We need a delivery quadcopter for heavy parcels, for depots that supply islands, hill farms and building sites where a van takes an hour or can't get through. It flies itself, and a ground crew loads it and turns it round. We'd build about 40 a year.

It has to carry 25 kg, as two consignments for different customers, so each must come out without touching the other. Allow for parcels of 800 x 300 x 250 mm in each. I want 10 minutes of hover with all that on board, and full thrust of at least 1.5 times the loaded weight for gusts. Aim for 65 kg ready to fly without cargo. Four people must be able to lift it loaded. It has to park in a 3 x 3 m bay with 2 m of headroom, rotors on, and keep 150 mm free under its belly when it stands loaded on a rough pad. A touchdown at 1 m/s with full cargo mustn't damage it.

It works outdoors, rain included. Loading parcels and swapping batteries must need no tools. It should know what each consignment weighs before it takes off. While people are loading, they need a way, on either side, to make sure that the motors stay off whatever the software does. And a battery fault mustn't drop it out of the sky; landing at once is fine.

## Design

**What 25 kg of cargo turns into**

The first mass sum gives about 79 kg ready to fly, of which the batteries are 26.6 kg. That is above the 65 kg asked for, so I size everything for 104 kg loaded: 1,020 N, or 255 N a rotor. The load cases are full thrust, a 1 m/s touchdown, and lifting by hand.

**Four rotors inside a 3 m bay**

Ideal hover power falls as rotor diameter rises, so I want the largest discs that fit. Rotors of 1,190 mm on 1,000 mm arms make the craft 2,710 mm wide and 2,490 mm long, with 110 mm between front and rear tips. Rotors of 1,000 mm would need 19% more power and bring hover below ten minutes.

Each rotor has four blades. Two blades of the same chord would have to turn about 1.4 times as fast, with tips at 240 m/s at full thrust instead of 171. The blades are bought in balanced carbon sets. Each turns on a 10 mm shoulder screw, and a top plate supports the screws' upper ends. At 2,750 rpm a 120 g blade, with its mass about 0.3 m out, pulls some 3 kN.

**Turning them without a gearbox**

Hover needs an estimated 15 N m at 2,080 rpm. Full thrust, 445 N, needs 27 N m at 2,750 rpm. A geared motor would be smaller, but adds gears, lubrication and another thing to fail. I choose a direct outrunner rated 19 N m, with 33 N m peak. It uses 79% of its rating in hover and 82% of its peak at full thrust.

The lower of two 6003 bearings takes the lift against a step. The upper one slides on a spring, so heat can't load the pair. An impeller draws air up through the stator and out of 24 vents. The speed controller sits on an aluminium lid in the rotor's wash.

**Where cargo and batteries hang**

Batteries on top of the hub would put 26.6 kg over a metre up, on feet 890 mm apart. They go at the bottom instead, under a deck, with two cases side by side between deck and hub. Two yokes straddle the cases and carry the deck from the hub, so no cover is in the main load path. Both doors face forward and open separately.

**Arms and hub**

An arm is a 50 x 1.2 mm 6061 tube. At the clamp's outer edge it sees 445 N x 685 mm / 2,190 mm³ = 139 MPa, against 240. Carbon tube of the same wall would save only 0.6 kg over four arms, and aluminium takes the pin screws and clamps directly.

Two rotors on one side bend the hub with at most 2 x 445 N x 505 mm = 450 N m. Two 7075 plates, 66 mm apart between mid-planes, take that as 6.8 kN of push and pull. They are only 2.28 mm thick, so nine spacers tie them against buckling.

**Legs that are their own springs**

Separate dampers would add joints and mass, so the tubes do the springing, at an estimated 170 N/mm in all. A 1 m/s touchdown with the rotors lifting gives 1 x √(104 x 170,000) = 4.2 kN, or 1,050 N a leg. Just outside the yoke the side tube sees 1,050 N x 520 mm / 1,680 mm³ = 325 MPa. That rules out 6061 at 240 MPa, so this tube is 7075, at about 500, and is bolted because welding would soften it. The welded elbows are 6061, with walls twice as thick beside the weld.

**Two consignments, each weighed**

Each case stands on four 500 N load cells, and flared slots in its shoes lift it onto their studs. The opening is 290 x 341 mm, with about 330 mm of height under the cord that runs across it to the open door, and about 930 mm is free lengthwise. Doors swing 110 degrees. Two quarter-turn latches squeeze a foam gasket with some 30 N. Shaking could turn a plain latch open, so a magnet in each wing faces one behind the door's skin. They hold it with an estimated 3 N x 38 mm = 0.11 N m, against 0.005 from the weight of wing and cam; to be tested.

**Power that outlives one pack**

Two 68.4 V, 30 Ah packs hold 4.1 kWh. Hover takes about 16.7 kW, or 245 A, so four fifths of the charge lasts 11.8 minutes. One large pack would be simpler, but its failure would end the flight. With two, the survivor gives 265 to 280 A of its rated 330.

Each pack has its own fuse, contactor and 35 mm² pair up a yoke to bus bars in the hub. A 16 mm² pair, a signal lead and a camera lead run through each arm, held off the wall by foam plugs. Each stop button has a contact in both contactor channels, so either button cuts both packs without software. A contactor's coil plug in the fan socket 8 mm away would defeat the stop for that contactor, so the coil leads have plugs of another series, which enter no other socket.

**Making 40 a year**

- The deck beam, arms and legs are sawn from stock tube and drilled in jigs. Hub plates and folded brackets are laser-cut. Clamps, motor bases and rotor hubs are milled or turned.
- Most covers are nylon, printed from powder. Forty sets don't call for moulds, and ribs and screw posts come with the print.
- Canopy, doors and case backs are thermoformed ASA, with draft and rounded edges.
- The pod can is injection moulded, with 1 degree of draft and a slide for its camera window. The rubber foot caps are pressed.

**Putting it together and keeping it going**

The deck frame is welded first, then its liners are bonded in. Yokes, legs, bulkhead and module covers follow. The hub's lower plate drops between the forks and is bolted from inside, before the upper plate closes it. Arms arrive with their pods complete and slide into their clamps. Canopy, blades, cases and packs come last.

For service an arm comes out once the canopy is off and its leads, its pin and two pinch screws are undone. A pack slides out after two thumb screws on its hatch and two on its grip. A cord stops it half a metre out, with some 180 mm of its runners still in the rails, and there it rests until the cord is unhooked by hand.

**Against the brief**

- Payload 25 kg: designed for; to be flown.
- Flying itself: not shown. The flight controller, mission computer and cameras are in the model, but their software has to be worked out and proved in flight.
- Two consignments of 800 x 300 x 250 mm: met, with the 300 mm side upright and any slack in the door's cord held up.
- Ten minutes of hover: 11.8 by estimate; to be tested.
- Thrust 1.5 times weight: 445 / 255 = 1.75 by estimate; to be tested.
- 65 kg without cargo: missed, at about 79 kg. The metal structure and twin packs are the price. Packs for just ten minutes would save only 26.6 x 1.8 / 11.8 = 4 kg, and the second contactors listed below add 0.7, so will the buyer take 80?
- Four people lift it: missed with the packs in. The handles bear it, 255 N each against a rated 320, but 26 kg a person is too heavy; at the 65 kg asked for it would be 22.5. The packs must come out first, which leaves (104 - 26.6) / 4 = 19.4 kg; to be tried, and the buyer has yet to say whether that will do.
- Bay: met, 2,710 x 2,490 mm and 1,681 mm to the whip's tip.
- Belly clearance: met by estimate, 174 mm under the radar altimeter less 6 mm of sag.
- Touchdown at 1 m/s: to be drop-tested. If two feet land first, an estimated 1,490 N a leg brings the side tube to about 460 of 500 MPa, the thinnest margin here.
- Rain: to be tested.
- No tools for parcels or packs: met. A 13.3 kg pack would drop off the end of its rails without its cord, which must be hooked on before the pack is pushed home. Once unhooked, the pack needs a second hand under it.
- Weighing: provided by the load cells; accuracy to be tested.
- Motors held off from either side: missed. Either button cuts both packs whatever the software does, but a contactor that welds shut would keep its pack on the bus. The buttons are for loading, not for running rotors, because the way to them leads between the discs. Rotors that still run after landing must be stopped by radio, through the flight controller.
- Battery fault: missed. One pack carries the hover on its ratings; to be tested in flight. But if the other shorts inside, the sound pack feeds the short as well as the motors, and its own 355 A fuse would blow first.

One other weak spot can't stay: the motor branches have no fuses of their own. The stop board's leads must be labelled, and after any work on that board or its leads both contactors must be seen to drop, with the blades off.

The model that follows still lacks these, and all three hold up its release:

1. A fuse in each motor branch that outlasts the speed controller's 200 A peak, because the craft can't fly on three rotors. It must also blow before the packs' 355 A fuses do. Its type and its place by the bus bars have to be worked out.
2. A second contactor in series with each, 2 x 0.33 = 0.7 kg in all, and a check for welding at every start. Each shares its partner's channel, so that a dead channel still costs only one pack. Room for them on the shelf, their links, and a reading between each pair that shows a weld have to be worked out.
3. A device in each pack's line, such as a diode, that keeps the sound pack from feeding a shorted one. Its type, its heat and a path for the motors' braking current have to be worked out.

design.py (build123d, millimetres) builds the pieces and their assembly, and ends with product, the parts list, where each made piece names the folder of its shop programs. Its other words: bodies: what moves as one, the first standing still; joins: how the copies of a body hold; joints: a tree, each at 0 in the pose drawn; stops: copies that meet at the end of a range; cables: drawn only; order: each copy with the way it comes from, and how far; show: about six seconds of the product at work; carries: the load of its use; yearly: how many are made in a year; spec: the ratings, loads, sizes and flows of such a product; drives: what moves each axis; tools: tool points with their payload; balances: it walks, flies, swims or balances. Part 1 of 5:

FILE: design.py
"""Heavy-lift delivery quadcopter. The nose points to -y."""

import functools
import math

from build123d import *


# Arms and rotors, in the order front left, front right, rear right, rear left
ARM_REACH, ARM_ANGLE, ARM_Z = 1000, 40.5, 995
ARM_HEADINGS = (-ARM_ANGLE, ARM_ANGLE - 180, 180 - ARM_ANGLE, ARM_ANGLE)
ROTOR_TURNS = (-1, 1, -1, 1)  # -1: clockwise from above
ROTOR_POSE = (-86, -33, -60, -58)
CAN_QUARTERS, CAN_OFFSET = (-1, 1, -1, 2), 17.5  # each camera can is clocked in quarter turns
ARM_D, ARM_WALL, ARM_FROM, ARM_TO = 50, 1.2, 202, 934
COLLAR_D, COLLAR_FROM, COLLAR_TO, COLLAR_SCREW_AT, COLLAR_TURN = 86, 354, 442, 408, 45
ARM_PLUG_AT, ARM_PLUG_T, ARM_LEAD_Y, ARM_SIGNAL_AT, ARM_VIDEO_AT = (ARM_FROM, 550, 900), 5, 9, (8, 11), (-8, 11)
BAND_AT, BAND_W, BAND_D = 597, 18, 55
SLEEVE_FROM, SLEEVE_W, SLEEVE_H, SLEEVE_SCREW_X, TRIM_WALL = -233, 66, 74, -182, 1.3
CLAMP_H, CLAMP_T, CLAMP_AT, CLAMP_SCREW_Y, CLAMP_BORE = 64, 12, (214, 309), 20.5, 50.2
CLAMP_BACK, CLAMP_WEB, CLAMP_FILLET, CLAMP_SLIT, CLAMP_EAR, PINCH_Y, PINCH_Z = -31, 2, 10, 1.5, (25.5, 35), 30, 18
TRIM_SCREW_L, TRIM_HEAD_GAP = {"Collar screw": 16, "Band screw": 6, "Sleeve screw": 12}, 0.5  # in brass inserts; their flat tips bear on the tube, which is not drilled

# Pod: z from the arm's axis, +x outward
MOUNT_D, MOUNT_WALL, MOUNT_BOTTOM, MOUNT_TOP, MOUNT_FLOOR = 128, 2, -38, 36, 4
STUB_W, STUB_H, STUB_END, STUB_BOLT_X, STUB_FILLET, STUB_WAY = 56, 62, -120, -105, 10, 40
STUB_SLIM, STUB_FLATS, STUB_SLIM_TO, STUB_BORE, POD_BOLT_L = 54, (12, 24), -78, 50.3, 16
VENT_YS, VENT_W, VENT_H = (-24, -8, 8, 24), 7, 38
MOTOR_SCREW_R, AIR_HOLE_R, AIR_HOLE_D, CAN_SCREW_R, SHAFT_ROOM = 29, 49, 25, 54, 29
BEARING_BORE, BEARING_D, BEARING_W, BEARING_ZS, BEARING_RELIEF, PRELOAD_H = 17, 35, 10, (34.5, 102), 0.3, 1.7  # 6003
HOUSING_SEATS, SHAFT_SEATS = (34.98, 35.02), (16.96, 17.006)  # lower and upper bearing: pressed and sliding in the base, bonded and pressed on the shaft
BASE_HUB_D, BASE_LIP_D, BASE_LIP_Z, BASE_NECK_D, BASE_SEAT_D, BASE_TOP, BASE_WAY = 70, 78, (42, 45), 41, 39, 112, 32
BASE_HOLE_R, BASE_HOLE_D, GUARD_RIM_Z, GUARD_SPOKES, GUARD_POST_R = 27.5, 12, 44.5, 8, 58
STATOR_D, STATOR_Z, SLOTS, POLES = 126, (67, 97), 36, 42
DRUM_D, DRUM_BORE, RING_Z, RING_SEAM_ZS, BELL_Z, BELL_LIP_Z, BELL_WEB, BELL_BORE = 136, 132, (63, 103), (71, 79), (98, 128), 120, 3.5, 128.5
BELL_VENTS, BELL_VENT_D, BELL_HOLE_R, BELL_HOLE_D = 24, 13, 42, 25
VANES, VANE_FROM, VANE_BOTTOM, VANE_T = 12, 30, 104, 1
SHAFT_END, SHAFT_SHOULDER_D, SHAFT_FLANGE_D, SHAFT_FLANGE_Z, SHAFT_PILOT, SHAFT_BORE, SHAFT_BORE_DEPTH = 31, 21, 38, 118, 10, 13.5, 80
CIRCLIP_GROOVE, CIRCLIP_SLOT = 16.2, 1.1  # DIN 471, 17 x 1
ROTOR_HUB_D, ROTOR_HUB_BASE, HUB_WEB, HUB_WEB_TOP, HUB_BOSS_D, HUB_FILLET, BELL_SCREW_R = 120, 3, 4, 143, 16, 6, 14.5
PIVOT_R, PIVOT_D, PILLAR_D, PILLAR_TOP, SHOULDER_L, TOP_PLATE_T = 44, 10, 20, 148, 16, 3.04  # ISO 7379 shoulder screw
BLADE_SWING, ROOT_W, ROOT_T, ROOT_L, WASHER_T, POST_R, POST_BORE, HUB_AIR_R, HUB_AIR_D = 45, 44, 10.2, 26, 2, 50, 13, 31, 14
POST_D = round(2 * PIVOT_R * math.sin(math.radians(BLADE_SWING)) - ROOT_W, 1)
BLADE_Z = PILLAR_TOP + SHOULDER_L - TOP_PLATE_T - WASHER_T - ROOT_T / 2  # lift bears on the thrust washer above the root; the wave washer lies under it
POST_TOP = BLADE_Z + 4
# Blade rows: span from the pivot, leading edge, its height, chord, pitch, share of the neck's full section
BLADE_ROWS = ((22, 19, 0, 38, 0, 1), (60, 19, 1.5, 38, 6, 1), (108, 22, 3, 44, 13, 0.8), (156, 28, 4, 88, 18, 0),
              (280, 26, 4, 78, 11, 0), (410, 23, 4, 67, 8, 0), (524, 20, 4, 57, 6, 0), (550, 19, 4, 16, 6, 0))
# Blade section: share of the chord, and of the thickness outboard and at the neck
BLADE_FOIL = ((0, 0.2, 0.6), (0.07, 0.7, 0.88), (0.18, 0.94, 0.98), (0.34, 1, 1), (0.55, 0.85, 0.97), (0.75, 0.56, 0.82), (1, 0.14, 0.4))
BLADE_T, BLADE_CAMBER, BLADE_KNOTS = 4.4, 0.03, [0, 0.09, 0.2, 0.36, 0.56, 0.76, 1]
CAN_D, CAN_Z, CAN_NECK_D, CAN_WALL, LID_T, LENS_Z, LENS_D, LENS_WINDOW, LENS_SEAT = 146, (-164, -54), 72, 1.4, 2.5, -111, 84, 89.2, 58
CAN_DRAFT, CAN_SPACER, KEY_HOLE, LID_SPIGOT, LID_WALL, LID_WAY = 1, (6, 0.8), 9, 3, 1.2, 20
CAP_H, CAP_SCREW_Z, CAMERA_SCREW_Y, ESC_SCREW_R, ESC_D, ESC_H = 8, -160, 34, 26, 100, 30

# Hub. Facets: heading, reach at a height, that height, lean
HUB_Z, HUB_WALL, NOSE_Y, NOSE_HALF, NOSE_Z = (890, 1050), 1.3, 370, 120, 986
HUB_FACETS = ((-90, NOSE_Y, 0, 0), (-45, 346, 0, 0), (0, 272, 0, 0), (-90, NOSE_Y, 945, -50), (-45, 346, 955, -36),
              (0, 272, 950, -38), (-90, NOSE_Y, 1030, 42), (-45, 346, 1040, 20), (0, 272, 1036, 22))
CANOPY_FACETS = ((-90, 351, 1050, 58), (-90, 242, 1118, 74), (-45, 341, 1050, 50), (-45, 260, 1118, 72), (0, 265, 1050, 38),
                 (0, 206, 1125, 71), (90, 351, 1050, 26), (45, 341, 1050, 32))
PLATE_T, PLATE_SPACER_AT, DIAGONAL_SPACER_AT = 2.28, (44, 215), 112
PLATE_DIAGONAL, PLATE_STRIP, PLATE_SIDE = 28, (203, 229), 104
LOWER_PLATE_Z, UPPER_PLATE_Z = ARM_Z - CLAMP_H / 2 - PLATE_T, ARM_Z + CLAMP_H / 2
NOSE_POST, NOSE_LUG, SHOULDER_POSTS = (96, -216), (105, -216), ((140, -216), (205, -172))
BRACE_X, BRACE_RIB, DRAIN_D = 100, (14, -30), 6  # the side walls of nose and tail, the height and the end of their floor ribs
BELLY_HALF, BELLY_POST, STEADIES, STEADY_D = 137, (212, 114), ((150, 236), (198, 120)), 22
YOKE_SEAT_X, BEAM_T, BEAM_HALF, BEAM_SCREW_Y, YOKE_BOLT_Y, YOKE_BOLT_Z = 255, 14, 139, 132, 118, 982
BEAM_WEB, BEAM_RIM, BEAM_WINDOW = 5, 4, (200, 48)
BUS_Y, BUS_GAP, BUS_L, BUS_W, BUS_T, BUS_H = -132, 14, 54, 31.75, 6.35, 8.5  # end to end under the upper plate's front window
BUS_COLUMN, BUS_ROW, CARRIER_WALL, CARRIER_SCREWS = 9, 18, 2, ((0, -15), (-13, -216), (13, -216))
BARRIER_H, HOOD_SIZE, HOOD_FALL, HOOD_WALL, HOOD_SCREW_X = 20, (92, 136), 6, 1.1, 30
# Tube lugs for 16 and 35 mm2: screw, width and thickness of the palm, reach from the screw, diameter, bore and length of the barrel
LUGS = {"Arm lug": (6, 12, 2, 24, 7.5, 5.5, 11), "Riser lug": (8, 16, 2.4, 31, 10.6, 8.2, 15)}
DAMPERS, DAMPER_H, TRAY_T = ((-58, -42), (58, -42), (-58, 215), (58, 215)), 15, 1.21
TRAY_Z = UPPER_PLATE_Z + PLATE_T + DAMPER_H
BOARD_SIZE, BOARD_HOLES, BOARD_T, STANDOFF_H, HUB_BOARD_Y = (110, 76), ((-50, -33), (50, -33), (-50, 33), (50, 33)), 1.6, 8, 66
HUB_PLUGS = {"pod 1": (48, -12), "pod 2": (-48, -12), "pod 3": (-48, 12), "pod 4": (48, 12), "lamps left": (38, -31), "lamps right": (-38, -31), "sensor": (-26, -31),
             "fill": (-17, -31), "controller 1": (-4, -31), "controller 2": (8, -22), "gimbal": (14, -31), "satellite": (26, -31), "trunk": (-26, 28),
             "reserve": (34, 11), "computer": (4, 29), "radio": (28, 31)}
STOP_PLUGS = {**{f"{name} {side}": (s * x, y) for side, s in (("left", 1), ("right", -1))
                 for name, x, y in (("converter", 38, -29), ("pack", 50, -21), ("fan", 50, -11), ("coil", 50, -3), ("stop 1", 50, 5), ("stop 2", 50, 13),
                                    ("service", 50, 22), ("pilot", 24, -33))},
              "trunk": (-28, 29), "reserve": (28, 24), "display": (-6, 32), "altimeter": (6, 32), "start 1": (16, 32), "start 2": (24, 32), "light": (32, 32),
              "blue": (-13, -33), "amplifier": (0, -33), "white": (13, -33)}
AVIONICS = {"Flight controller": (86, 58, 26), "Mission computer": (110, 80, 34), "Radio": (86, 44, 22)}
AVIONICS_Y = {"Flight controller": -20, "Mission computer": 158, "Radio": 246}
PILLARS, PILLAR_L, ANTENNA_PLATE_T, CANOPY_WALL = ((-76, -62), (76, -62), (-84, 215), (84, 215)), 130, 1.21, 1.2
ANTENNA_PLATE_Z = UPPER_PLATE_Z + PLATE_T + PILLAR_L
CANOPY_TOP = ANTENNA_PLATE_Z + ANTENNA_PLATE_T + CANOPY_WALL
CANOPY_PANEL, CANOPY_PANEL_AT, CANOPY_CATCH, CANOPY_CATCH_AT, PANEL_RISE = (210, 68, 8), (10, 46), (20, 16, 5), (-78, 27), 1.2
MAST_D, MAST_FOOT_D, MAST_FOOT_H, MAST_H, MAST_BORE, MAST_STUD, MAST_RELIEF, MAST_WAY, MAST_COLLAR_H = 37, 42, 28, 107, 34.5, 14, 2.3, 14, 23
DISC_D, DISC_H, DISC_SCREW_R, DISC_SOCKET, DISC_WALL = 226, 55, 104, 14, 1.3
STUB_ANTENNA_Y, VENT_PLUG_Y, WHIP_Y, RAIL_YS, RAIL_H, RAIL_D, RAIL_BEND = -68, 170, 264, (77, 242), 54, 8, 12
MEMBRANE = (32, 32, 0.3)  # under the air scoop
BEZEL_T, NOSE_FITTINGS, BEZEL_SCREW_X, GIMBAL_AT = 4, (-70, -20, 22), 82, (0, -330, 938)

# Yokes and deck
YOKE_X, YOKE_T, YOKE_HALF, KNEE_Z, YOKE_LEAN, COLUMN_Z, COLUMN_WALL, COLUMN_R = 435, 38, 80, 765, 34, 436, 1.6, 4
FORK_L, FORK_HALF, FORK_FLARE, FORK_WALL, FORK_FLOOR, MARKER_U = 310, 135, (48, 200), 2, 1.6, 232
FORK_WINDOW, FORK_HOLE, FORK_HOLE_AT = ((32, 22), (62, 176)), 14, (88, 270)
FORK_PAD, FORK_EAR, EAR_GAP, KNEE_WALL, KNEE_WALL_U = (106, 260), (43, 9, 80), (29, 19), 7, 36
FOOT_HALF, FOOT_R, FOOT_BORE, FOOT_CHEEK, LEG_X, SIDE_TUBE_Z = 90, 25, 40.3, 12, 445, 385
FOOT_WALL, FOOT_ROOF, FOOT_COVE, FOOT_WAYS = 2.5, 3, 9.525, ((15, -16, 20), (15, 16, 20), (27, 48, 12))
HANDLE_Y, HANDLE_Z, HANDLE_D, HANDLE_WALL, HANDLE_R = 455, (487, 778), 18, 1, 54
HANDLE_ENDS, HANDLE_SCREW_Y, HANDLE_HOLE = (28, 38), 38, 18.26  # the lower and the upper leg end deep in the yoke
PANEL_T, BEACON_Z, BEACON_BOSS, GUIDE_SCREW_Y, GUIDE_T, GUIDE_WALL = 1.4, 645, 30, 62, 2.5, 1.3
PANEL_SCREWS = tuple((y, z) for y in (-38, 38) for z in (452, 584, 706))
DECK_BEAM, DECK_BEAM_Z, END_PLATE_T, DECK_BOLTS = (80, 40, 1.5), 380, 7, tuple((y, z) for y in (-84, 84) for z in (-13, 13))
END_PLATE_HALF, END_WINDOW, GUSSET_T, GUSSET_L, GUSSET_ROOT, GUSSET_NOTCH, GUSSET_GLUE = 93, (140, 32), 2.5, 52, 1.5, (20, 22), 0.05
BEAM_SHORT, BEAM_RIVET_Y, BEAM_RIVET_DEPTHS, BEAM_RIVET_HOLE = 9, 31, (20, 41), 4.9  # from the yoke's foot
DECK_RAIL, DECK_RAIL_HALF, DECK_Z, SKIN_T, FLOOR_T = (20, 20, 1.2), 470, 420, 0.38, 1
RAIL_LINER, LINER_HALF, GUIDE_STRIP = (17, 17, 1.2), 90, (10, 840, 3)
PACK_X, PACK_SIZE, PACK_TOP, PACK_RAIL, PACK_RAIL_Y, PACK_RAIL_X = 125, (188, 400, 146), 358, (20, 13, 1.5), (-210, 480), 108.5
PACK_STOP_HALF, PACK_STOP_SCREWS, MOUTH_L, MOUTH_FLARE, MOUTH_GRIP, MOUTH_WALL = 238, (125, 200), 20, 5, 9, 1.5
TIE_Y, TIE_T, TIE_HALF, PACK_LOCK, CLINCH_HOLE = 467, 3.04, 268, (60, 374), 6.4
GRIP_Z, GRIP_W, GRIP_WALL, GRIP_SCREW_Z = (336, 356), 12, 1.4, 328
CAPTIVE_D, CAPTIVE_BOSS, CAPTIVE_WALL, THUMB_NECK, RETAINER = 14, 10, 2, 9, (3.8, 9, 0.8)
BULKHEAD_Y, BULKHEAD_T, BULKHEAD_R, BULKHEAD_HALF, BULKHEAD_LIP, SHELF_Z, SHELF_Y = -230, 0.91, 1.5, 268, 24, 214, -385
HANGER_W, HANGER_LIP, CABLE_WINDOW, CABLE_WINDOW_AT = 14, 18, (170, 22, 10), (160, 374)
SOCKET_Z, POLE_RISE, SOCKET_SCREW_X, FAN_AT, STOP_BOARD_Z, AMPLIFIER_Z, AMPLIFIER_SCREW_X = 285, 22, 22, (218, 300), 335, 256, 26
BRACKET_T, BRACKET_W, BRACKET_FLANGE, BRACKET_BOTTOM, STUD_WAY = 1.21, 64, 18, 246, (22, 2 * POLE_RISE + 22)
SHROUD, SHROUD_WALL, SHROUD_REACH, POLE_BLADE, DATA_PIN, CONTACT_BAND = (26, 70), 2, 26, (16, 4), 8, (7, 12)  # reach and band: inside the pack's face
FUSE_AT, CONTACTOR_AT, CONVERTER_AT, PRECHARGER_AT = (125, -325), (212, -340), (45, -320), (166, -285)

# Landing gear: its tubes spring, and take a touchdown at 1 m/s with full cargo
ELBOW_Y, LEG_SLOPE, LEG_D, SOCKET_D, SOCKET_WALL, SOCKET_L, SIDE_SLEEVE_L = 335, 50, 40, 44, 1.9, 125, 242
SIDE_TUBE_HALF, SIDE_TUBE_WALL, SIDE_BOLTS, LEG_BOLTS, LEG_WALL, LEG_SPAN = 250, 1.5, (130, 205), (35, 105), 1.2, (22, 358)
LEG_END_SPAN, LEG_END_NECK, LEG_END_SHOULDER, LEG_END_BOLT, CLEVIS_BOLTS = (316, 428), 30, 380, 340, (391, 419)
TONGUE_T, LUG_T, ANKLE_HOLE, NECK_BORE = 12, 2.28, 9.2, (22, 372)
BUTT_D, BUTT_L, BUTT_TAPER = 48, 42, 10  # the tubes are twice as thick where the weld softens them
ELBOW_PLATE_T, ELBOW_LAND, ELBOW_HOLE = 3.04, 3.5, 26
SKID_Y, SKID_D, SKID_WALL, SKID_L, TEE_D, TEE_L, FERRULE_D, FERRULE_L, FERRULE_END = 610, 35, 1, 500, 39, 130, 42, 66, 5

# Lower module
MODULE_X, MODULE_Y, MODULE_BOTTOM, MODULE_WALL, KEEL_Z, KEEL_LEAN, SEAM_Z = 375, 545, 186, 1.4, 275, 38, 355
MODULE_RIM, SEAM_FLANGE, BEAM_WAY = 22, 9, (80, 353)
MODULE_FACETS = ((-90, MODULE_Y, 0, 0), (-45, 624, 0, 0), (0, MODULE_X, 0, 0),
                 (-90, MODULE_Y, KEEL_Z, -KEEL_LEAN), (-45, 624, KEEL_Z, -KEEL_LEAN), (0, MODULE_X, KEEL_Z, -KEEL_LEAN))
FRONT_HALF, SIDE_HALF, CONSOLE_Y, NOTCH_X, STOP_Z, DISPLAY_Z, LAMP_Z, LAMP_PITCH = 96, 170, -520, 335, 286, 379, 294, 58
SWITCH_AT, SERVICE_AT, PILOT_AT, NOTCH_TOP, SIDE_EYE = (126, 389), (126, 326), (116, 286), 349, (30, 4, 8)
HATCH_W, HATCH_Z, HATCH_SCREWS, RANGEFINDER_Y = 220, (210, 386), ((-80, 396), (80, 396)), -492
BUMPER, BUMPERS = (20, 8), ((205, 452), (282, 290))
# Screws of the deck and of the floor, for the pieces on the +x side
DECK_SCREWS = {"front": ((125, -530), (344, -514)), "rear": ((125, 530), (344, 514)), "flank": ((360, -200), (360, -480)),
               "console": ((-60, -506), (60, -506)), "side": ((360, -152), (360, 152))}
FLOOR_SCREWS = {"front": ((125, -461), (268, -461)), "rear": ((20, 461), (268, 461)), "flank": ((291, -200), (291, -440)),
                "console": ((-70, -461), (70, -461)), "side": ((291, -125), (291, 125))}

# Cargo cases: x and z from the middle of a case
CASE_X, CASE_Z, CASE_W, CASE_H, CASE_Y, CASE_R, CASE_EDGE, CASE_DRAFT = 175, 643, 338, 396, 500, 20, 12, 2
FRAME_Y, FRAME_WALL, FRAME_FLANGE, FRAME_LIP, POST_HALF, DOOR_GAP, DOOR_WALL, BACK_WALL = (428, 462), 1.8, 2, 24, 140, 3, 1.34, 1.44
CHANNEL_T, CHANNEL_R, CHANNEL_LIP, SHEET_HALF, WALL_HALF, OUTER_WALL_T, INNER_WALL_T, RIVET_Z = 0.38, 18, 42, 457, 177, 1.2, 1, 165
RIB_YS, RIB_T, RIB_FLANGE, STRAP_SLOT, STRAP_SLOT_X, GASKET_T, SEAL_T = (-402, -134, 134, 402), 1.6, (22, 8, 1.6), (27, 5), 132, 5, 1.2
FLOOR_RUNNER, FLOOR_RUNNER_XS, FLOOR_RUNNER_HALF = (10, 0.6), (-100, 0, 100), 447
KEEPER_T, KEEPER_BEAD, KEEPER_RAMP, SILL_KEEPER, HEAD_KEEPER = 4, (2, 8), (2, 4), (145, 30), (100, 24)  # half its length, and its height
CHEVRON_W, CHEVRON_DEPTH, CHEVRON_SLOPE, CHEVRON_PITCH, CHEVRON_FIELD = 4.763, 0.4, 25, 70, ((300, 410), (10, 144))
FACET_FRAME, FACET_HEART, POST_RIVET_Y = (285, 148), (100, 72), 434
CELL_X, CELL_Y, STRAP_Y, GUARD_INSET, GUARD_T = 80, 445, 330, 22, 2
CELL_D, CELL_HOLE, CELL_H, CELL_NECK, CELL_HEAD, STUD_Z, CELL_LEAD_Y = 16, 16.5, 18, 10, 18, (434, 442), 420
SHOE_W, SOLE_Z, SHOE_PLAY, SHOE_FLARE, SHOE_RAMP = 30, 422, 1.5, 2.5, 9
HINGE_OUT, HINGE_ZS, HINGE_RIVET_X, HINGE_T, KNUCKLE_D, HINGE_PIN, DOOR_OPENS = 7, (-112, 0, 112), 146, 4, 12, 5, 110
BEAD_W, BEAD_H, DISH_R, DOOR_STUDS = 6, 1.5, 2, ((-148, -128), (100, -173), (100, 173))
DOOR_PLATE, DOOR_PLATE_AT, PLATE_STUD_ZS, PLATE_STUD_H = (26, 58), (-141, 130), (115, 145), 2.7
RECESS_DEPTH, LATCHES, CAM_T, CAM_L, CAM_W, SPINDLE_SQUARE = 24, ((-88, -136, 0), (62, 136, 180)), 3.04, 47, 18, 8
PRESSER_REACH, PRESSER_DS = 38, (14, 16)  # under a latch's wing, round its magnet
MAGNET, MAGNET_AT, MAGNET_GAP, MAGNET_SEAT = (12, 3), (-122, 180), 0.2, 2  # in the corner of a door that is far from both latches

HOLE_22, HOLE_10, CLEAR = 22.5, 10.2, {3: 3.4, 4: 4.5, 5: 5.5, 6: 6.6, 8: 9}  # panel fittings; screw clearance
LEAD_IN, WAVE_H, WAVE_T = 0.6, 0.8, 0.2  # wave washers at their working height
PITCH = {3: 0.5, 4: 0.7, 5: 0.8, 6: 1, 8: 1.25, 10: 1, 22: 1.5}
PILOT, INSERT_HOLE = {2.9: 2.2, 3.5: 2.7, 4.2: 3.3, 4.8: 3.8}, {4: 5, 5: 6}  # for tapping screws and heat-set inserts

CUT, KEEP = Mode.SUBTRACT, Mode.INTERSECT
TOP, SIDE, FRONT = Plane.XY, Plane.YZ, Plane.XZ  # their offsets are z, x and -y
UP, DOWN, ORIGIN = (0, 0, 1), (0, 0, -1), ((0, 0),)


# ---------------------------------------------------------------- sketches and features

def sin(degrees):
    return math.sin(math.radians(degrees))


def cos(degrees):
    return math.cos(math.radians(degrees))


def tan(degrees):
    return math.tan(math.radians(degrees))


def around(radius, count, first=0):
    return [(radius * cos(first + 360 * k / count), radius * sin(first + 360 * k / count)) for k in range(count)]


def pair(x, y=0):
    return [(-x, y), (x, y)]


def along_y(half):
    return [(0, -half), (0, half)]


def four(x, y):
    return pair(x, -y) + pair(x, y)


def outline(points):
    """A polygon; a third number rounds that corner."""
    area = sum(a[0] * b[1] - a[1] * b[0] for a, b in zip(points, [*points[1:], points[0]]))
    with BuildSketch() as sketch:
        Polygon(*[p[:2] for p in (points if area > 0 else points[::-1])], align=None)
        for x, y, radius in (p for p in points if len(p) == 3):
            fillet(sketch.vertices().sort_by_distance((x, y, 0))[0], radius)
    return sketch.sketch


def both_sides(points):
    """The points of a right half, followed by their mirror images."""
    return [*points, *[(-p[0], *p[1:]) for p in reversed(points)]]


def circles(d, at=ORIGIN):
    with BuildSketch() as sketch:
        with Locations(*at):
            Circle(d / 2)
    return sketch.sketch


def rects(w, h, at=ORIGIN, r=0, turn=0):
    with BuildSketch() as sketch:
        with Locations(*at):
            if 2 * r >= min(w, h):
                SlotOverall(max(w, h), min(w, h), rotation=turn + 90 * (h > w))
            elif r:
                RectangleRounded(w, h, r, rotation=turn)
            else:
                Rectangle(w, h, rotation=turn)
    return sketch.sketch


def span(x, y, r=0):
    return rects(x[1] - x[0], y[1] - y[0], [(sum(x) / 2, sum(y) / 2)], r)


def combined(*sketches, less=()):
    with BuildSketch() as sketch:
        for one in sketches:
            add(one)
        for one in less:
            add(one, mode=CUT)
    return sketch.sketch


def pad(sketch, plane, start, end, mode=Mode.ADD):
    """Extrudes a sketch between two offsets of a plane."""
    return extrude(plane.offset(start) * sketch, amount=end - start, dir=plane.z_dir, mode=mode)


def block(x, y, z, mode=Mode.ADD):
    return pad(rects(abs(x[1] - x[0]), abs(y[1] - y[0]), [(sum(x) / 2, sum(y) / 2)]), TOP, *z, mode)


def turned(profile, mode=Mode.ADD):
    """Revolves (radius, z) points about z."""
    return revolve(FRONT * outline(profile), Axis.Z, mode=mode)


def bore(d, at, way, depth, mode=CUT):
    return pad(circles(d), Plane(at, z_dir=way), 0, depth, mode)


def tapped(d, at, way, thread, depth):
    bore(d, at, way, thread)
    bore(d - PITCH[d], at, way, depth)


def facing(at, way, x_dir=None):
    return Location(Plane(at, x_dir=x_dir, z_dir=way))


def facet(heading, reach, z, lean):
    """The plane of a facet; its x runs level, its y uphill."""
    return Plane((reach * cos(heading), reach * sin(heading), z), x_dir=(-sin(heading), cos(heading), 0),
                 z_dir=(cos(heading) * cos(lean), sin(heading) * cos(lean), sin(lean)))


@functools.cache
def faceted(facets, bottom, top, inset=0, radius=0, both_ends=True):
    """A convex body bounded by facets and their mirror images, with rounded edges."""
    depth = inset + radius
    with BuildPart() as body:
        block((-700, 700), (-700, 700), (bottom + depth, top - depth))
        for heading, reach, z, lean in facets:
            headings = [heading, 180 - heading] + [-heading, 180 + heading] * both_ends
            for one in sorted({h % 360 for h in headings}):
                split(bisect_by=facet(one, reach, z, lean).offset(-depth), keep=Keep.BOTTOM)
        if radius:
            offset(amount=radius, kind=Kind.ARC)
    return body.part


def mirrored(part):
    with BuildPart() as other:
        add(mirror(part, Plane.YZ, mode=Mode.PRIVATE))
    return other.part


def tube(d, wall, start, end):
    return pad(combined(circles(d), less=[circles(d - 2 * wall)]), TOP, start, end)


def box_section(w, h, wall, r=0):
    return combined(rects(w, h, r=r), less=[rects(w - 2 * wall, h - 2 * wall, r=max(r - wall, 0))])


# ---------------------------------------------------------------- rotor

def on_chord(row, hand, along, rise):
    span, lead, height, _, pitch, _ = row
    return Vector(span, hand * (lead - along * cos(pitch)), height - along * sin(pitch) + rise)


def blade_section(row, hand):
    """Back and face of a cambered aerofoil."""
    chord, full = row[3], row[5]
    return [[on_chord(row, hand, s * chord, 4 * s * (1 - s) * BLADE_CAMBER * chord * (1 - full) + side * BLADE_T / 2 * (thin + full * (neck - thin)))
             for s, thin, neck in BLADE_FOIL] for side in (1, -1)]


def blade(hand):
    """A folding propeller's blade in carbon laminate, sold in matched and balanced sets."""
    sections = []
    for row in BLADE_ROWS:
        back, face = blade_section(row, hand)
        curves = [Edge.make_spline(back, parameters=BLADE_KNOTS), Edge.make_spline(face, parameters=BLADE_KNOTS)]
        sections.append(Wire([curves[0], Edge.make_line(back[-1], face[-1]), curves[1], Edge.make_line(face[0], back[0])]))
    w = ROOT_W / 2
    with BuildPart() as part:
        pad(outline([(-w, -w, w - 1), (ROOT_L, -w, 1), (ROOT_L, w, 1), (-w, w, w - 1)]), TOP, -ROOT_T / 2, ROOT_T / 2)
        add(Solid.make_loft(sections, ruled=True))
        pad(circles(PIVOT_D + 0.2), TOP, -ROOT_T, ROOT_T, CUT)
    return part.part


def make_blade_anticlockwise():
    return blade(1)


def make_blade_clockwise():
    return blade(-1)


def hub_cross():
    with BuildSketch() as sketch:
        add(combined(rects(2 * PIVOT_R, HUB_WEB), rects(HUB_WEB, 2 * PIVOT_R), circles(PILLAR_D, around(PIVOT_R, 4)), circles(HUB_BOSS_D)))
        fillet(sketch.vertices().filter_by(lambda v: math.hypot(v.X, v.Y) < PIVOT_R and 1 < min(abs(v.X), abs(v.Y))), HUB_FILLET)
    return sketch.sketch


def make_rotor_hub():
    base = BELL_Z[1] + ROTOR_HUB_BASE
    with BuildPart() as part:
        pad(circles(ROTOR_HUB_D), TOP, BELL_Z[1], base)
        pad(hub_cross(), TOP, base, HUB_WEB_TOP)
        pad(circles(PILLAR_D, around(PIVOT_R, 4)), TOP, HUB_WEB_TOP, PILLAR_TOP)
        pad(circles(POST_D, around(POST_R, 4, 45)), TOP, base, POST_TOP)  # the blades' stops
        for d, at in ((8, around(PIVOT_R, 4)), (POST_BORE, around(POST_R, 4, 45)), (HUB_AIR_D, around(HUB_AIR_R, 4, 45)),
                      (CLEAR[5], around(BELL_SCREW_R, 4, 45)), (SHAFT_PILOT, ORIGIN)):
            pad(circles(d, at), TOP, BELL_Z[1], POST_TOP, CUT)
    return part.part


def make_top_plate():
    with BuildPart() as part:
        pad(outline([(x, y, 14) for x, y in around(PIVOT_R + 20, 4)]), TOP, 0, TOP_PLATE_T)
        pad(combined(circles(PIVOT_D + 0.1, around(PIVOT_R, 4)), circles(52)), TOP, 0, TOP_PLATE_T, CUT)
    return part.part


def make_bell():
    spigot = DRUM_BORE / 2 - 0.02
    with BuildPart() as part:
        turned([(SHAFT_PILOT / 2, BELL_Z[1]), (DRUM_D / 2 - 2, BELL_Z[1]), (DRUM_D / 2, BELL_Z[1] - 2), (DRUM_D / 2, BELL_LIP_Z),
                (spigot, BELL_LIP_Z), (spigot, BELL_Z[0] + 0.5), (spigot - 0.5, BELL_Z[0]), (BELL_BORE / 2, BELL_Z[0]),
                (BELL_BORE / 2, BELL_Z[1] - BELL_WEB), (SHAFT_PILOT / 2, BELL_Z[1] - BELL_WEB)])
        pad(combined(circles(CLEAR[5], around(BELL_SCREW_R, 4, 45)), circles(BELL_HOLE_D, around(BELL_HOLE_R, 8, 45))), TOP, BELL_LIP_Z, BELL_Z[1], CUT)
        for x, y in around(1, BELL_VENTS):
            bore(BELL_VENT_D, (x * DRUM_D / 2, y * DRUM_D / 2, (RING_Z[1] + BELL_LIP_Z) / 2), (-x, -y, 0), 8)
    return part.part


def make_cooling_ring():
    with BuildPart() as part:
        tube(DRUM_D, (DRUM_D - DRUM_BORE) / 2 - 0.1, RING_Z[1], BELL_LIP_Z)
        for x, y in around(1, BELL_VENTS):
            pad(rects(BELL_VENT_D, BELL_VENT_D, r=2), Plane((0, 0, (RING_Z[1] + BELL_LIP_Z) / 2), x_dir=(-y, x, 0), z_dir=(x, y, 0)), 60, DRUM_D / 2, CUT)
    return part.part


def make_impeller():
    """It shuts the bell's top against rain, draws air up through the stator and throws it out of the bell's vents."""
    r, top = BELL_BORE / 2 - 0.2, BELL_Z[1] - BELL_WEB
    with BuildPart() as part:
        pad(combined(circles(2 * r), less=[circles(SHAFT_FLANGE_D + 2)]), TOP, top - VANE_T, top)
        with BuildSketch() as vanes:
            with PolarLocations((VANE_FROM + r - 0.1) / 2, VANES, 180 / BELL_VENTS):
                Rectangle(r - 0.1 - VANE_FROM, VANE_T)
        pad(vanes.sketch, TOP, VANE_BOTTOM, top - VANE_T)
    return part.part


def make_magnet_ring():
    with BuildPart() as part:
        tube(DRUM_D, (DRUM_D - DRUM_BORE) / 2, *RING_Z)
        for z in RING_SEAM_ZS:
            pad(combined(circles(DRUM_D + 2), less=[circles(DRUM_D - 0.6)]), TOP, z - 0.5, z + 0.5, CUT)
        with BuildSketch() as magnets:
            with PolarLocations(DRUM_BORE / 2 - 1.1, POLES):
                Rectangle(2.8, 7.6)
        pad(magnets.sketch, TOP, *STATOR_Z)
    return part.part


def make_stator():
    with BuildPart() as part:
        with BuildSketch() as core:
            Circle(53)
            Circle(49, mode=CUT)
            Circle(BASE_SEAT_D / 2 + 2.5)
            with PolarLocations(36, 6):
                Rectangle(30, 3)
            with PolarLocations(STATOR_D / 2 - 1.1, SLOTS):
                Rectangle(2, 8.6)
            Circle(BASE_SEAT_D / 2, mode=CUT)
        with BuildSketch() as coils:
            with PolarLocations(56.75, SLOTS):
                Rectangle(8.5, 8.2)
        pad(coils.sketch, TOP, STATOR_Z[0] - 5, STATOR_Z[1] + 5)
        pad(core.sketch, TOP, *STATOR_Z)
    return part.part


def make_motor_base():
    """The lower bearing takes the lift against its step; the upper one slides on its spring."""
    seat, way, (lower, upper) = BASE_SEAT_D / 2 - 0.02, BASE_WAY / 2, (d / 2 for d in HOUSING_SEATS)
    step, spring = BEARING_ZS[0] + BEARING_W, BEARING_ZS[1] - PRELOAD_H
    with BuildPart() as part:
        turned([(lower + 0.5, MOUNT_TOP), (BASE_HUB_D / 2, MOUNT_TOP), (BASE_HUB_D / 2, BASE_LIP_Z[0]), (BASE_LIP_D / 2, BASE_LIP_Z[0]),
                (BASE_LIP_D / 2, BASE_LIP_Z[1]), (BASE_NECK_D / 2, BASE_LIP_Z[1]), (BASE_NECK_D / 2, STATOR_Z[0]), (seat, STATOR_Z[0]),
                (seat, BASE_TOP - 0.5), (seat - 0.5, BASE_TOP), (upper + 0.5, BASE_TOP), (upper, BASE_TOP - 0.5), (upper, spring), (way, spring),
                (way, step), (lower, step), (lower, MOUNT_TOP + 0.5)])
        pad(combined(circles(6, around(MOTOR_SCREW_R, 4, 45)), circles(BASE_HOLE_D, around(BASE_HOLE_R, 4))), TOP, MOUNT_TOP, BASE_LIP_Z[1], CUT)
    return part.part


def make_motor_shaft():
    (r, seat), groove, shoulder, flange = (d / 2 for d in SHAFT_SEATS), BEARING_ZS[0], BEARING_ZS[1] + BEARING_W, BELL_Z[1] - BELL_WEB
    pilot, top = SHAFT_PILOT / 2 - 0.02, BELL_Z[1] + 6
    with BuildPart() as part:
        turned([(0, SHAFT_END), (r - 0.6, SHAFT_END), (r, SHAFT_END + 0.6), (r, groove - CIRCLIP_SLOT), (CIRCLIP_GROOVE / 2, groove - CIRCLIP_SLOT),
                (CIRCLIP_GROOVE / 2, groove), (r, groove), (r, BEARING_ZS[1] - 1), (seat, BEARING_ZS[1]), (seat, shoulder), (SHAFT_SHOULDER_D / 2, shoulder),
                (SHAFT_SHOULDER_D / 2, SHAFT_FLANGE_Z), (SHAFT_FLANGE_D / 2, SHAFT_FLANGE_Z), (SHAFT_FLANGE_D / 2, flange), (pilot, flange),
                (pilot, top - 0.6), (pilot - 0.6, top), (0, top)])
        bore(SHAFT_BORE, (0, 0, SHAFT_END), UP, SHAFT_BORE_DEPTH)
        pad(circles(5, around(BELL_SCREW_R, 4, 45)), TOP, SHAFT_FLANGE_Z, flange, CUT)
    return part.part


def make_wire_guard():
    """A rim on spokes: the motor's air comes in under it."""
    r, hub, lip, first = DRUM_D / 2 - 0.5, BASE_HUB_D / 2 + 0.3, BASE_LIP_Z[0], 180 / GUARD_SPOKES
    spoke = outline([(hub + 1, MOUNT_TOP), (GUARD_POST_R, MOUNT_TOP), (GUARD_POST_R, GUARD_RIM_Z), (r - 0.5, GUARD_RIM_Z), (r - 0.5, GUARD_RIM_Z + 5),
                     (hub + 6, lip), (hub + 1, lip)])
    with BuildPart() as part:
        tube(2 * hub + 5, 2.5, MOUNT_TOP, lip)
        tube(2 * r, 1.4, GUARD_RIM_Z, RING_Z[0] - 1.5)
        for k in range(GUARD_SPOKES):
            pad(spoke, FRONT.rotated((0, 0, first + 2 * first * k)), -1, 1)
        pad(circles(8, around(GUARD_POST_R, GUARD_SPOKES, first)), TOP, MOUNT_TOP, GUARD_RIM_Z + 1)
    return part.part


# ---------------------------------------------------------------- pod and arm

def mount_plan():
    with BuildSketch() as sketch:
        add(combined(circles(MOUNT_D), rects(-STUB_END, STUB_W, [(STUB_END / 2, 0)])))
        fillet(sketch.vertices().filter_by(lambda v: -MOUNT_D / 2 < v.X < 0), STUB_FILLET)
    return sketch.sketch


def stub_section():
    (flat, side), w, h = STUB_FLATS, STUB_SLIM / 2, STUB_H / 2
    return outline(both_sides([(flat / 2, -h), (w, -side / 2), (w, side / 2), (flat / 2, h)]))


def make_pod_mount():
    with BuildPart() as part:
        pad(circles(MOUNT_D), TOP, MOUNT_BOTTOM, MOUNT_TOP)
        pad(mount_plan(), TOP, -STUB_H / 2, STUB_H / 2)
        pad(combined(rects(100, 100), less=[stub_section()]), SIDE, STUB_END, STUB_SLIM_TO, CUT)
        pad(circles(MOUNT_D - 2 * MOUNT_WALL), TOP, MOUNT_BOTTOM, MOUNT_TOP - MOUNT_FLOOR, CUT)
        pad(circles(BEARING_D + 0.05), TOP, BEARING_ZS[0] - BEARING_RELIEF, MOUNT_TOP, CUT)  # pilots the motor and covers its bearing
        for d, at in ((SHAFT_ROOM, ORIGIN), (CLEAR[6], around(MOTOR_SCREW_R, 4, 45)), (AIR_HOLE_D, around(AIR_HOLE_R, 4)), (4, around(CAN_SCREW_R, 4, 45))):
            pad(circles(d, at), TOP, MOUNT_TOP - MOUNT_FLOOR, MOUNT_TOP, CUT)
        pad(circles(STUB_BORE), SIDE, STUB_END, ARM_TO - ARM_REACH, CUT)
        chamfer(part.edges().filter_by(GeomType.CIRCLE).sort_by(Axis.X)[0], LEAD_IN)
        pad(circles(STUB_WAY), SIDE, STUB_END, -50, CUT)
        bore(5, (STUB_BOLT_X, 0, 0), DOWN, STUB_H)  # its screw's tip pins the bonded arm
        pad(rects(VENT_W, VENT_H, [(y, 0) for y in VENT_YS], VENT_W), SIDE, 50, MOUNT_D / 2, CUT)
    return part.part


EYE, CAN_POSTS, CAP_SCREWS = [(0, LENS_Z)], around(CAN_SCREW_R, 4, 45 - CAN_OFFSET), around(1, 4, 45)
CAN_OPENINGS = ((CAN_NECK_D + 0.2, ORIGIN), (KEY_HOLE, CAN_POSTS))
LID_SCREWS, LID_PILOT = CAN_POSTS + around(ESC_SCREW_R, 4, -CAN_OFFSET), MOUNT_D - 2 * MOUNT_WALL - 0.3


def can_radius(z):
    return CAN_D / 2 - (z - CAN_Z[0]) * tan(CAN_DRAFT)


def can_skin(inset):
    low, high = CAN_Z[0], CAN_Z[1] - inset
    with BuildPart() as part:
        turned([(0, low), (can_radius(low) - inset, low), (can_radius(high) - inset, high, 10 - inset), (0, high)])
    return part.part


def make_pod_can():
    """The camera looks along +x."""
    with BuildPart() as part:
        add(can_skin(0))
        add(can_skin(CAN_WALL), mode=CUT)
        pad(circles(LENS_WINDOW, EYE), SIDE, 0, CAN_D, CUT)
        for d, at in CAN_OPENINGS:
            pad(circles(d, at), TOP, CAN_Z[1] - 2 * CAN_WALL, CAN_Z[1], CUT)
        for x, y in CAP_SCREWS:
            bore(3.2, (0, 0, CAP_SCREW_Z), (x, y, 0), CAN_D)
    return part.part


def ribbed_neck():
    with BuildSketch() as sketch:
        add(combined(circles(CAN_NECK_D), circles(8, around(CAN_NECK_D / 2 + 2, 8))))
        fillet(sketch.vertices().filter_by(lambda v: abs(math.hypot(v.X, v.Y) - CAN_NECK_D / 2) < 0.01), 3)
    return sketch.sketch


def make_can_lid():
    """The speed controller's heat sink. Paste under the controller and on the rim leads its heat to the mount, in the rotor's wash."""
    high, lid = CAN_Z[1], MOUNT_BOTTOM - LID_T
    with BuildPart() as part:
        pad(circles(MOUNT_D), TOP, lid, MOUNT_BOTTOM)
        tube(LID_PILOT, LID_WALL, MOUNT_BOTTOM, MOUNT_BOTTOM + LID_SPIGOT)
        chamfer(part.faces().sort_by(Axis.Z)[-1].outer_wire().edges(), LEAD_IN)
        pad(ribbed_neck(), TOP, high, lid)
        pad(circles(CAN_NECK_D), TOP, high - LID_SPIGOT, high)
        pad(circles(CAN_NECK_D - 2 * LID_WALL), TOP, high - LID_SPIGOT, lid, CUT)
        pad(combined(circles(CLEAR[4], LID_SCREWS), circles(LID_WAY)), TOP, lid, MOUNT_BOTTOM, CUT)
    return part.part


def make_lens_bezel():
    screws = pair(CAMERA_SCREW_Y, LENS_Z)
    with BuildPart() as rim:
        pad(circles(LENS_D + 12, EYE), SIDE, 30, CAN_D)
        add(can_skin(-0.04), mode=CUT)
    with BuildPart() as part:
        pad(circles(LENS_D + 3, EYE), SIDE, LENS_SEAT - 2, CAN_D)
        add(rim.part)
        fillet(part.edges(Select.NEW).sort_by(SortBy.LENGTH)[-1], 0.6)
        add(can_skin(-2), mode=KEEP)
        pad(circles(7, screws), SIDE, LENS_SEAT - 7, LENS_SEAT)
        pad(circles(LENS_D, EYE), SIDE, LENS_SEAT, CAN_D, CUT)
        pad(combined(circles(47, EYE), circles(PILOT[2.9], screws)), SIDE, LENS_SEAT - 7, LENS_SEAT, CUT)
    return part.part


def make_can_spacer():
    with BuildPart() as part:
        tube(*CAN_SPACER, MOUNT_BOTTOM, MOUNT_TOP - MOUNT_FLOOR)
    return part.part


def make_pod_cap():
    r, top, w = CAN_D / 2, CAN_Z[0], CAN_WALL
    spigot = r - w - 0.7
    with BuildPart() as part:
        turned([(0, top - CAP_H), (r - 6, top - CAP_H), (r, top), (spigot, top), (spigot, top + 8), (spigot - w, top + 8), (spigot - w, top - 1.4),
                (r - 7, top - CAP_H + w), (0, top - CAP_H + w)])
        pad(rects(3, 70, [(x, 0) for x in (-30, -10, 10, 30)], 3), TOP, top - CAP_H - 3, top - CAP_H)
        for x, y in CAP_SCREWS:
            bore(7, (x * (spigot - 1), y * (spigot - 1), CAP_SCREW_Z), (-x, -y, 0), 7, Mode.ADD)
            bore(PILOT[2.9], (0, 0, CAP_SCREW_Z), (x, y, 0), r)
        pad(circles(4), TOP, top - CAP_H, top, CUT)  # drain
    return part.part


def make_pod_camera():
    with BuildPart() as part:
        turned([(0, -38), (23, -38), (23, 0), (40, 0), (40, 3), (29, 3), (28, 9), (24, 9), (22, 4), (13, 4), (13, 8), (9, 8), (0, 10)])
        pad(circles(3.2, pair(CAMERA_SCREW_Y)), TOP, 0, 3, CUT)
    return part.part


def make_speed_controller():
    with BuildPart() as part:
        pad(circles(ESC_D), TOP, 0, ESC_H - 8)
        pad(rects(2, 56, [(x, 0) for x in range(-10, 27, 9)]), TOP, ESC_H - 8, ESC_H)
        pad(combined(rects(22, 48, [(-26, 0)], 3), rects(13, 16, [(38, 0)], 3)), TOP, ESC_H - 8, ESC_H)  # supply and phase terminals
        pad(circles(4, around(ESC_SCREW_R, 4)), TOP, 0, 8, CUT)
        pad(circles(16), TOP, 0, ESC_H, CUT)  # cable way
    return part.part


def make_arm_tube():
    """Along x, from the middle of the craft."""
    with BuildPart() as part:
        pad(combined(circles(ARM_D), less=[circles(ARM_D - 2 * ARM_WALL)]), SIDE, ARM_FROM, ARM_TO)
        bore(5.2, (CLAMP_AT[0], 0, 0), UP, ARM_D)
        bore(5.2, (ARM_REACH + STUB_BOLT_X, 0, 0), DOWN, ARM_D)
    return part.part

def make_arm_plug():
    """Three hold the leads clear of an arm's wall."""
    ways = [circles(8, pair(ARM_LEAD_Y)), circles(5, [ARM_SIGNAL_AT]), circles(4, [ARM_VIDEO_AT])]
    with BuildPart() as part:
        pad(combined(circles(ARM_D - 2 * ARM_WALL + 0.4), less=ways), TOP, 0, ARM_PLUG_T)
    return part.part


TRIM_SCREW_R = {name: ARM_D / 2 + long for name, long in TRIM_SCREW_L.items()}  # under the head
TRIM_BOSS_R = {name: r - TRIM_HEAD_GAP for name, r in TRIM_SCREW_R.items()}
POD_BOLT_Z = ARM_WALL - ARM_D / 2 - POD_BOLT_L  # its tip ends flush with the arm's bore


def sleeve_section(inset):
    w, h, corner = SLEEVE_W / 2 - inset, SLEEVE_H / 2 - inset, 7.5 - 0.6 * inset
    return outline(both_sides([(w - corner, -h), (w, corner - h), (w, h - corner), (w - corner, h)]))


def sleeve_panel(inset):
    a, b, h = -214 + inset, -84 - inset, 21 - 0.75 * inset
    return outline([(a, 0), (a + h, -h), (b - h, -h), (b, 0), (b - h, h), (a + h, h)])


def make_arm_sleeve():
    side = SLEEVE_W / 2
    with BuildPart() as part:
        pad(sleeve_section(0), SIDE, SLEEVE_FROM, -50)
        pad(sleeve_section(TRIM_WALL), SIDE, SLEEVE_FROM + 3, -50, CUT)
        for way in (1, -1):
            pad(sleeve_panel(-2), FRONT, way * (side - 1), way * (side - 3 - TRIM_WALL))
            pad(combined(sleeve_panel(0), less=[sleeve_panel(15)]), FRONT, way * side, way * (side - 3), CUT)
        pad(circles(12, [(SLEEVE_SCREW_X, 0)]), TOP, -SLEEVE_H / 2, -ARM_D / 2 + 1)
        pad(rects(26, 12, [(STUB_BOLT_X, 0)]), TOP, -SLEEVE_H / 2, -STUB_H / 2)
        pad(circles(11, [(STUB_BOLT_X, 0)]), TOP, POD_BOLT_Z, -SLEEVE_H / 2)
        pad(circles(9, [(SLEEVE_SCREW_X, 0)]), TOP, -SLEEVE_H, -TRIM_BOSS_R["Sleeve screw"], CUT)
        pad(circles(ARM_D + 0.3), SIDE, SLEEVE_FROM, -50, CUT)
        pad(circles(MOUNT_D + 0.6), TOP, -SLEEVE_H, SLEEVE_H, CUT)
        pad(rects(40, SLEEVE_W - 1.6, [(-50, 0)]), TOP, -STUB_H / 2 - 0.3, STUB_H / 2 + 0.3, CUT)
        block((-62, -40), (-side, side), (-STUB_H / 2 - 0.3, STUB_H / 2 + 0.3), CUT)
        pad(combined(circles(CLEAR[5], [(STUB_BOLT_X, 0)]), circles(INSERT_HOLE[4], [(SLEEVE_SCREW_X, 0)])), TOP, -SLEEVE_H, 0, CUT)
    return part.part


def make_arm_collar():
    """Along z, from the shoulder outward."""
    r, hole, long, screw = COLLAR_D / 2, ARM_D / 2 + 0.15, COLLAR_TO - COLLAR_FROM, COLLAR_SCREW_AT - COLLAR_FROM
    with BuildPart() as part:
        turned([(r + 1.4, 0), (r + 3, 0), (r + 3, 10), (r, 10), (r, 26), (r - 2, 28), (r - 2, long - 16), (r - 8, long - 8), (hole + 7, long - 8), (hole + 5, long), (hole, long),
                (hole, long - 10), (r - 9, long - 10), (r - 2 - TRIM_WALL, long - 16.5), (r - 2 - TRIM_WALL, 27.5), (r - TRIM_WALL, 25.5), (r - TRIM_WALL, 8.4),
                (r + 1.4, 8.4)])
        for x, y in around(1, 4, COLLAR_TURN):
            bore(11, (x * (hole - 2), y * (hole - 2), screw), (x, y, 0), r - hole + 0.5, Mode.ADD)
            bore(9, (x * TRIM_BOSS_R["Collar screw"], y * TRIM_BOSS_R["Collar screw"], screw), (x, y, 0), 3)
            bore(INSERT_HOLE[4], (0, 0, screw), (x, y, 0), r)
        pad(circles(2 * hole), TOP, 0, long, CUT)
    return part.part


def make_arm_band():
    with BuildPart() as part:
        pad(circles(BAND_D), SIDE, -BAND_W / 2, BAND_W / 2)
        pad(circles(11), TOP, -BAND_D / 2 - 2, TRIM_BOSS_R["Band screw"])
        pad(circles(ARM_D + 0.3), SIDE, -BAND_W / 2, BAND_W / 2, CUT)
        bore(INSERT_HOLE[4], (0, 0, 0), UP, BAND_D)
    return part.part


CLAMP_ENDS = (CLAMP_AT[0] - CLAMP_T / 2, CLAMP_AT[1] + CLAMP_T / 2)
CLAMP_TAPS = [((x, y, way * CLAMP_H / 2), (0, 0, -way)) for x in CLAMP_AT for y in (-CLAMP_SCREW_Y, CLAMP_SCREW_Y) for way in (1, -1)]
PINCHES = [(x, PINCH_Y) for x in CLAMP_AT]


def clamp_plan():
    (a, b), ear, web = CLAMP_ENDS, CLAMP_EAR[1], CLAMP_BACK + CLAMP_WEB
    return outline([(a, CLAMP_BACK), (b, CLAMP_BACK), (b, ear), (b - CLAMP_T, ear), (b - CLAMP_T, web, CLAMP_FILLET), (a + CLAMP_T, web, CLAMP_FILLET),
                    (a + CLAMP_T, ear), (a, ear)])


def make_arm_clamp():
    """Two slit rings on one web, bored in line. An arm comes out when its pin and its two pinch screws (2.5 N m) are undone."""
    half = CLAMP_H / 2
    with BuildPart() as part:
        pad(clamp_plan(), TOP, -half, half)
        pad(circles(CLAMP_BORE), SIDE, *CLAMP_ENDS, CUT)
        chamfer(part.edges().filter_by(GeomType.CIRCLE).sort_by(Axis.X)[-1], LEAD_IN)
        for z in ((PINCH_Z, half), (-half, -PINCH_Z)):
            block(CLAMP_ENDS, CLAMP_EAR, z, CUT)
        block(CLAMP_ENDS, (0, CLAMP_EAR[1]), (-CLAMP_SLIT / 2, CLAMP_SLIT / 2), CUT)
        pad(circles(CLEAR[5], PINCHES), TOP, 0, PINCH_Z, CUT)
        pad(circles(5, PINCHES), TOP, -PINCH_Z, 0, CUT)
        for at, way in CLAMP_TAPS:
            tapped(6, at, way, 11.5, 13)
        bore(5, (CLAMP_AT[0], 0, 0), UP, half)  # its screw passes the tube's whole wall and pins the arm upright
    return part.part


# ---------------------------------------------------------------- hub

def on_arms(reach, across):
    return [(reach * cos(a) - across * sin(a), reach * sin(a) + across * cos(a)) for a in ARM_HEADINGS]


CLAMP_SCREWS = [p for reach in CLAMP_AT for across in (-CLAMP_SCREW_Y, CLAMP_SCREW_Y) for p in on_arms(reach, across)]
PLATE_SCREWS = CLAMP_SCREWS + four(YOKE_SEAT_X - BEAM_T / 2, BEAM_SCREW_Y)
PLATE_SPACERS = [*ORIGIN, *on_arms(DIAGONAL_SPACER_AT, 0), *four(*PLATE_SPACER_AT)]
PINCH_KEYS = [p for reach, across in PINCHES for p in on_arms(reach, across)]
SHELL_SCREWS = [p for x, y in (NOSE_POST, *SHOULDER_POSTS, BELLY_POST) for p in four(x, y)]
BRACE_SCREWS = four(*NOSE_LUG)


def hub_plate(*holes):
    """Two diagonals and two strips join the arms; spacers tie the plates so that the upper one buckles at 2.4 times full thrust."""
    slope, rise, (inner, outer) = tan(ARM_ANGLE), PLATE_DIAGONAL / 2 / cos(ARM_ANGLE), PLATE_STRIP
    seat, beam = YOKE_SEAT_X - 0.5, BEAM_SCREW_Y - 9
    quarter = [(222, -outer, 8), (263, -181, 8), (seat, -160, 20), (seat, -beam, 5), (218, -PLATE_SIDE, 20), ((PLATE_SIDE + rise) / slope, -PLATE_SIDE, 40)]
    rim = outline(both_sides([*quarter, (rise / slope, 0, 16), *[(x, -y, r) for x, y, r in reversed(quarter)]]))
    windows = [outline([(0, s * rise, 16), *both_sides([(118, s * (118 * slope + rise), 40), (146, s * inner, 16)])]) for s in (1, -1)]
    with BuildPart() as part:
        pad(combined(rim, less=[*windows, circles(CLEAR[6], PLATE_SCREWS), circles(CLEAR[4], PLATE_SPACERS), *holes]), TOP, 0, PLATE_T)
    return part.part


def make_lower_plate():
    return hub_plate(circles(3.8, [*SHELL_SCREWS, *CARRIER_SCREWS]))


def make_upper_plate():
    return hub_plate(circles(CLEAR[4], DAMPERS + PILLARS), circles(CLEAR[5], on_arms(CLAMP_AT[0], 0)), circles(6, PINCH_KEYS), circles(8, SHELL_SCREWS),
                     circles(3.8, BRACE_SCREWS))


def beam_pocket():
    return rects(2 * BEAM_SCREW_Y - 13, CLAMP_H - 2 * BEAM_RIM, r=6)


def make_side_beam():
    """The yoke bears on z = 0; y is upright in the hub."""
    with BuildPart() as part:
        pad(rects(2 * BEAM_HALF, CLAMP_H), TOP, 0, BEAM_T)
        pad(beam_pocket(), TOP, BEAM_WEB, BEAM_T, CUT)
        pad(combined(rects(*BEAM_WINDOW, r=10), circles(CLEAR[8], pair(YOKE_BOLT_Y, YOKE_BOLT_Z - ARM_Z))), TOP, 0, BEAM_T, CUT)
        for x, y in four(BEAM_SCREW_Y, CLAMP_H / 2):
            tapped(6, (x, y, BEAM_T / 2), (0, -y, 0), 12, 15)
    return part.part


BUS_BARS = {"plus": (0, BUS_Y - (BUS_GAP + BUS_L) / 2), "minus": (0, BUS_Y + (BUS_GAP + BUS_L) / 2)}
BUS_TERMINALS, BUS_FIXINGS = {"Arm lug": four(BUS_COLUMN, BUS_ROW), "Riser lug": pair(BUS_COLUMN)}, along_y(BUS_ROW / 2)
HOOD_SCREWS = pair(HOOD_SCREW_X, BUS_Y)


def on_bars(points):
    return [(x + across, y + along) for x, y in BUS_BARS.values() for across, along in points]


def make_bus_bar():
    """Three lugs leave it to each side, so that none passes over the other pole."""
    terminals = [circles(LUGS[lug][0], points) for lug, points in BUS_TERMINALS.items()]
    with BuildPart() as part:
        pad(combined(rects(BUS_W, BUS_L), less=[*terminals, circles(3.8, BUS_FIXINGS)]), TOP, 0, BUS_T)
    return part.part


def make_bus_carrier():
    """A ladder, open below so that no water stands on it."""
    (_, back), (_, front), _ = CARRIER_SCREWS
    half, level, rungs = BUS_W / 2 + 0.3 + CARRIER_WALL, BUS_H + BUS_T, on_bars(BUS_FIXINGS)
    plan = outline(both_sides([(half, front - 4, 4), (half, BUS_Y + BUS_GAP / 2 + BUS_L + 3), (4, back)]))
    with BuildPart() as part:
        pad(combined(plan, less=[offset(plan, -CARRIER_WALL, mode=Mode.PRIVATE)]), TOP, 0, level)
        pad(circles(9, CARRIER_SCREWS), TOP, 0, level)
        pad(combined(rects(2 * half - 1, CARRIER_WALL, rungs), circles(8, rungs)), TOP, 0, BUS_H)
        pad(combined(rects(HOOD_SIZE[0], CARRIER_WALL, [(0, BUS_Y)]), circles(8, HOOD_SCREWS)), TOP, 0, level + BARRIER_H)  # barrier between the poles
        pad(circles(PILOT[3.5], [*CARRIER_SCREWS, *rungs, *HOOD_SCREWS]), TOP, 0, level + BARRIER_H, CUT)
    return part.part


def make_bus_hood():
    """It lies on the barrier, at z = 0, and sheds drips beyond the bars' ends; its kerbs keep them from the leads."""
    (w, long), t, skirt = HOOD_SIZE, HOOD_WALL, 4 - BARRIER_H

    def roof(rise):
        top = [(5, rise), (long / 2, rise - HOOD_FALL), (long / 2, skirt)]
        return outline([*top, (long / 2 - t, skirt), (long / 2 - t, -HOOD_FALL), (5, 0), (-5, 0), (t - long / 2, -HOOD_FALL), (t - long / 2, skirt), *both_sides(top)[3:]])

    with BuildPart() as part:
        pad(roof(t), SIDE, -w / 2, w / 2)
        for s in (1, -1):
            pad(roof(t + 2), SIDE, s * (w / 2 - t), s * w / 2)
        pad(circles(3.8, pair(HOOD_SCREW_X)), TOP, 0, t, CUT)
    return part.part


def hub_skin(inset=0, radius=0):
    return faceted(HUB_FACETS, *HUB_Z, inset, radius)


@functools.cache
def hub_shell():
    with BuildPart() as part:
        add(hub_skin(0, 4))
        add(hub_skin(HUB_WALL, 4 - HUB_WALL), mode=CUT)
        add(faceted(tuple((h, reach - 26, 0, 0) for h, reach, _, _ in HUB_FACETS[:3]), HUB_Z[1] - 8, HUB_Z[1] + 1), mode=CUT)
    return part.part


def shell_posts(posts):
    pad(circles(9, posts), TOP, HUB_Z[0] + 1, LOWER_PLATE_Z)
    pad(circles(PILOT[3.5], posts), TOP, LOWER_PLATE_Z - 12, LOWER_PLATE_Z, CUT)


def sunk(sketch, plane, depth, wall):
    """A pocket in a wall whose outside is the plane."""
    pad(offset(sketch, wall, mode=Mode.PRIVATE), plane, -depth - wall, -wall / 2)
    pad(sketch, plane, -depth, 1, CUT)


def hub_brace():
    """A side wall: its post hangs under the lower plate, its lug under the upper one, and its foot runs on as a rib."""
    (rib, end), floor, edge, post = BRACE_RIB, HUB_Z[0], -PLATE_STRIP[1] - 3, NOSE_POST[1] + 4
    wall = outline([(-NOSE_Y, floor), (-NOSE_Y, UPPER_PLATE_Z), (post, UPPER_PLATE_Z), (post, UPPER_PLATE_Z - 12), (edge, ARM_Z), (edge, LOWER_PLATE_Z),
                    (post, LOWER_PLATE_Z), (post + 12, floor + rib, 10), (end, floor + 3), (end, floor)])
    return combined(wall, less=[span((16 - NOSE_Y, edge - 16), (LOWER_PLATE_Z - 6, UPPER_PLATE_Z - 14), 14), span((edge - 54, edge + 4), (floor + 10, LOWER_PLATE_Z - 18), 14)])
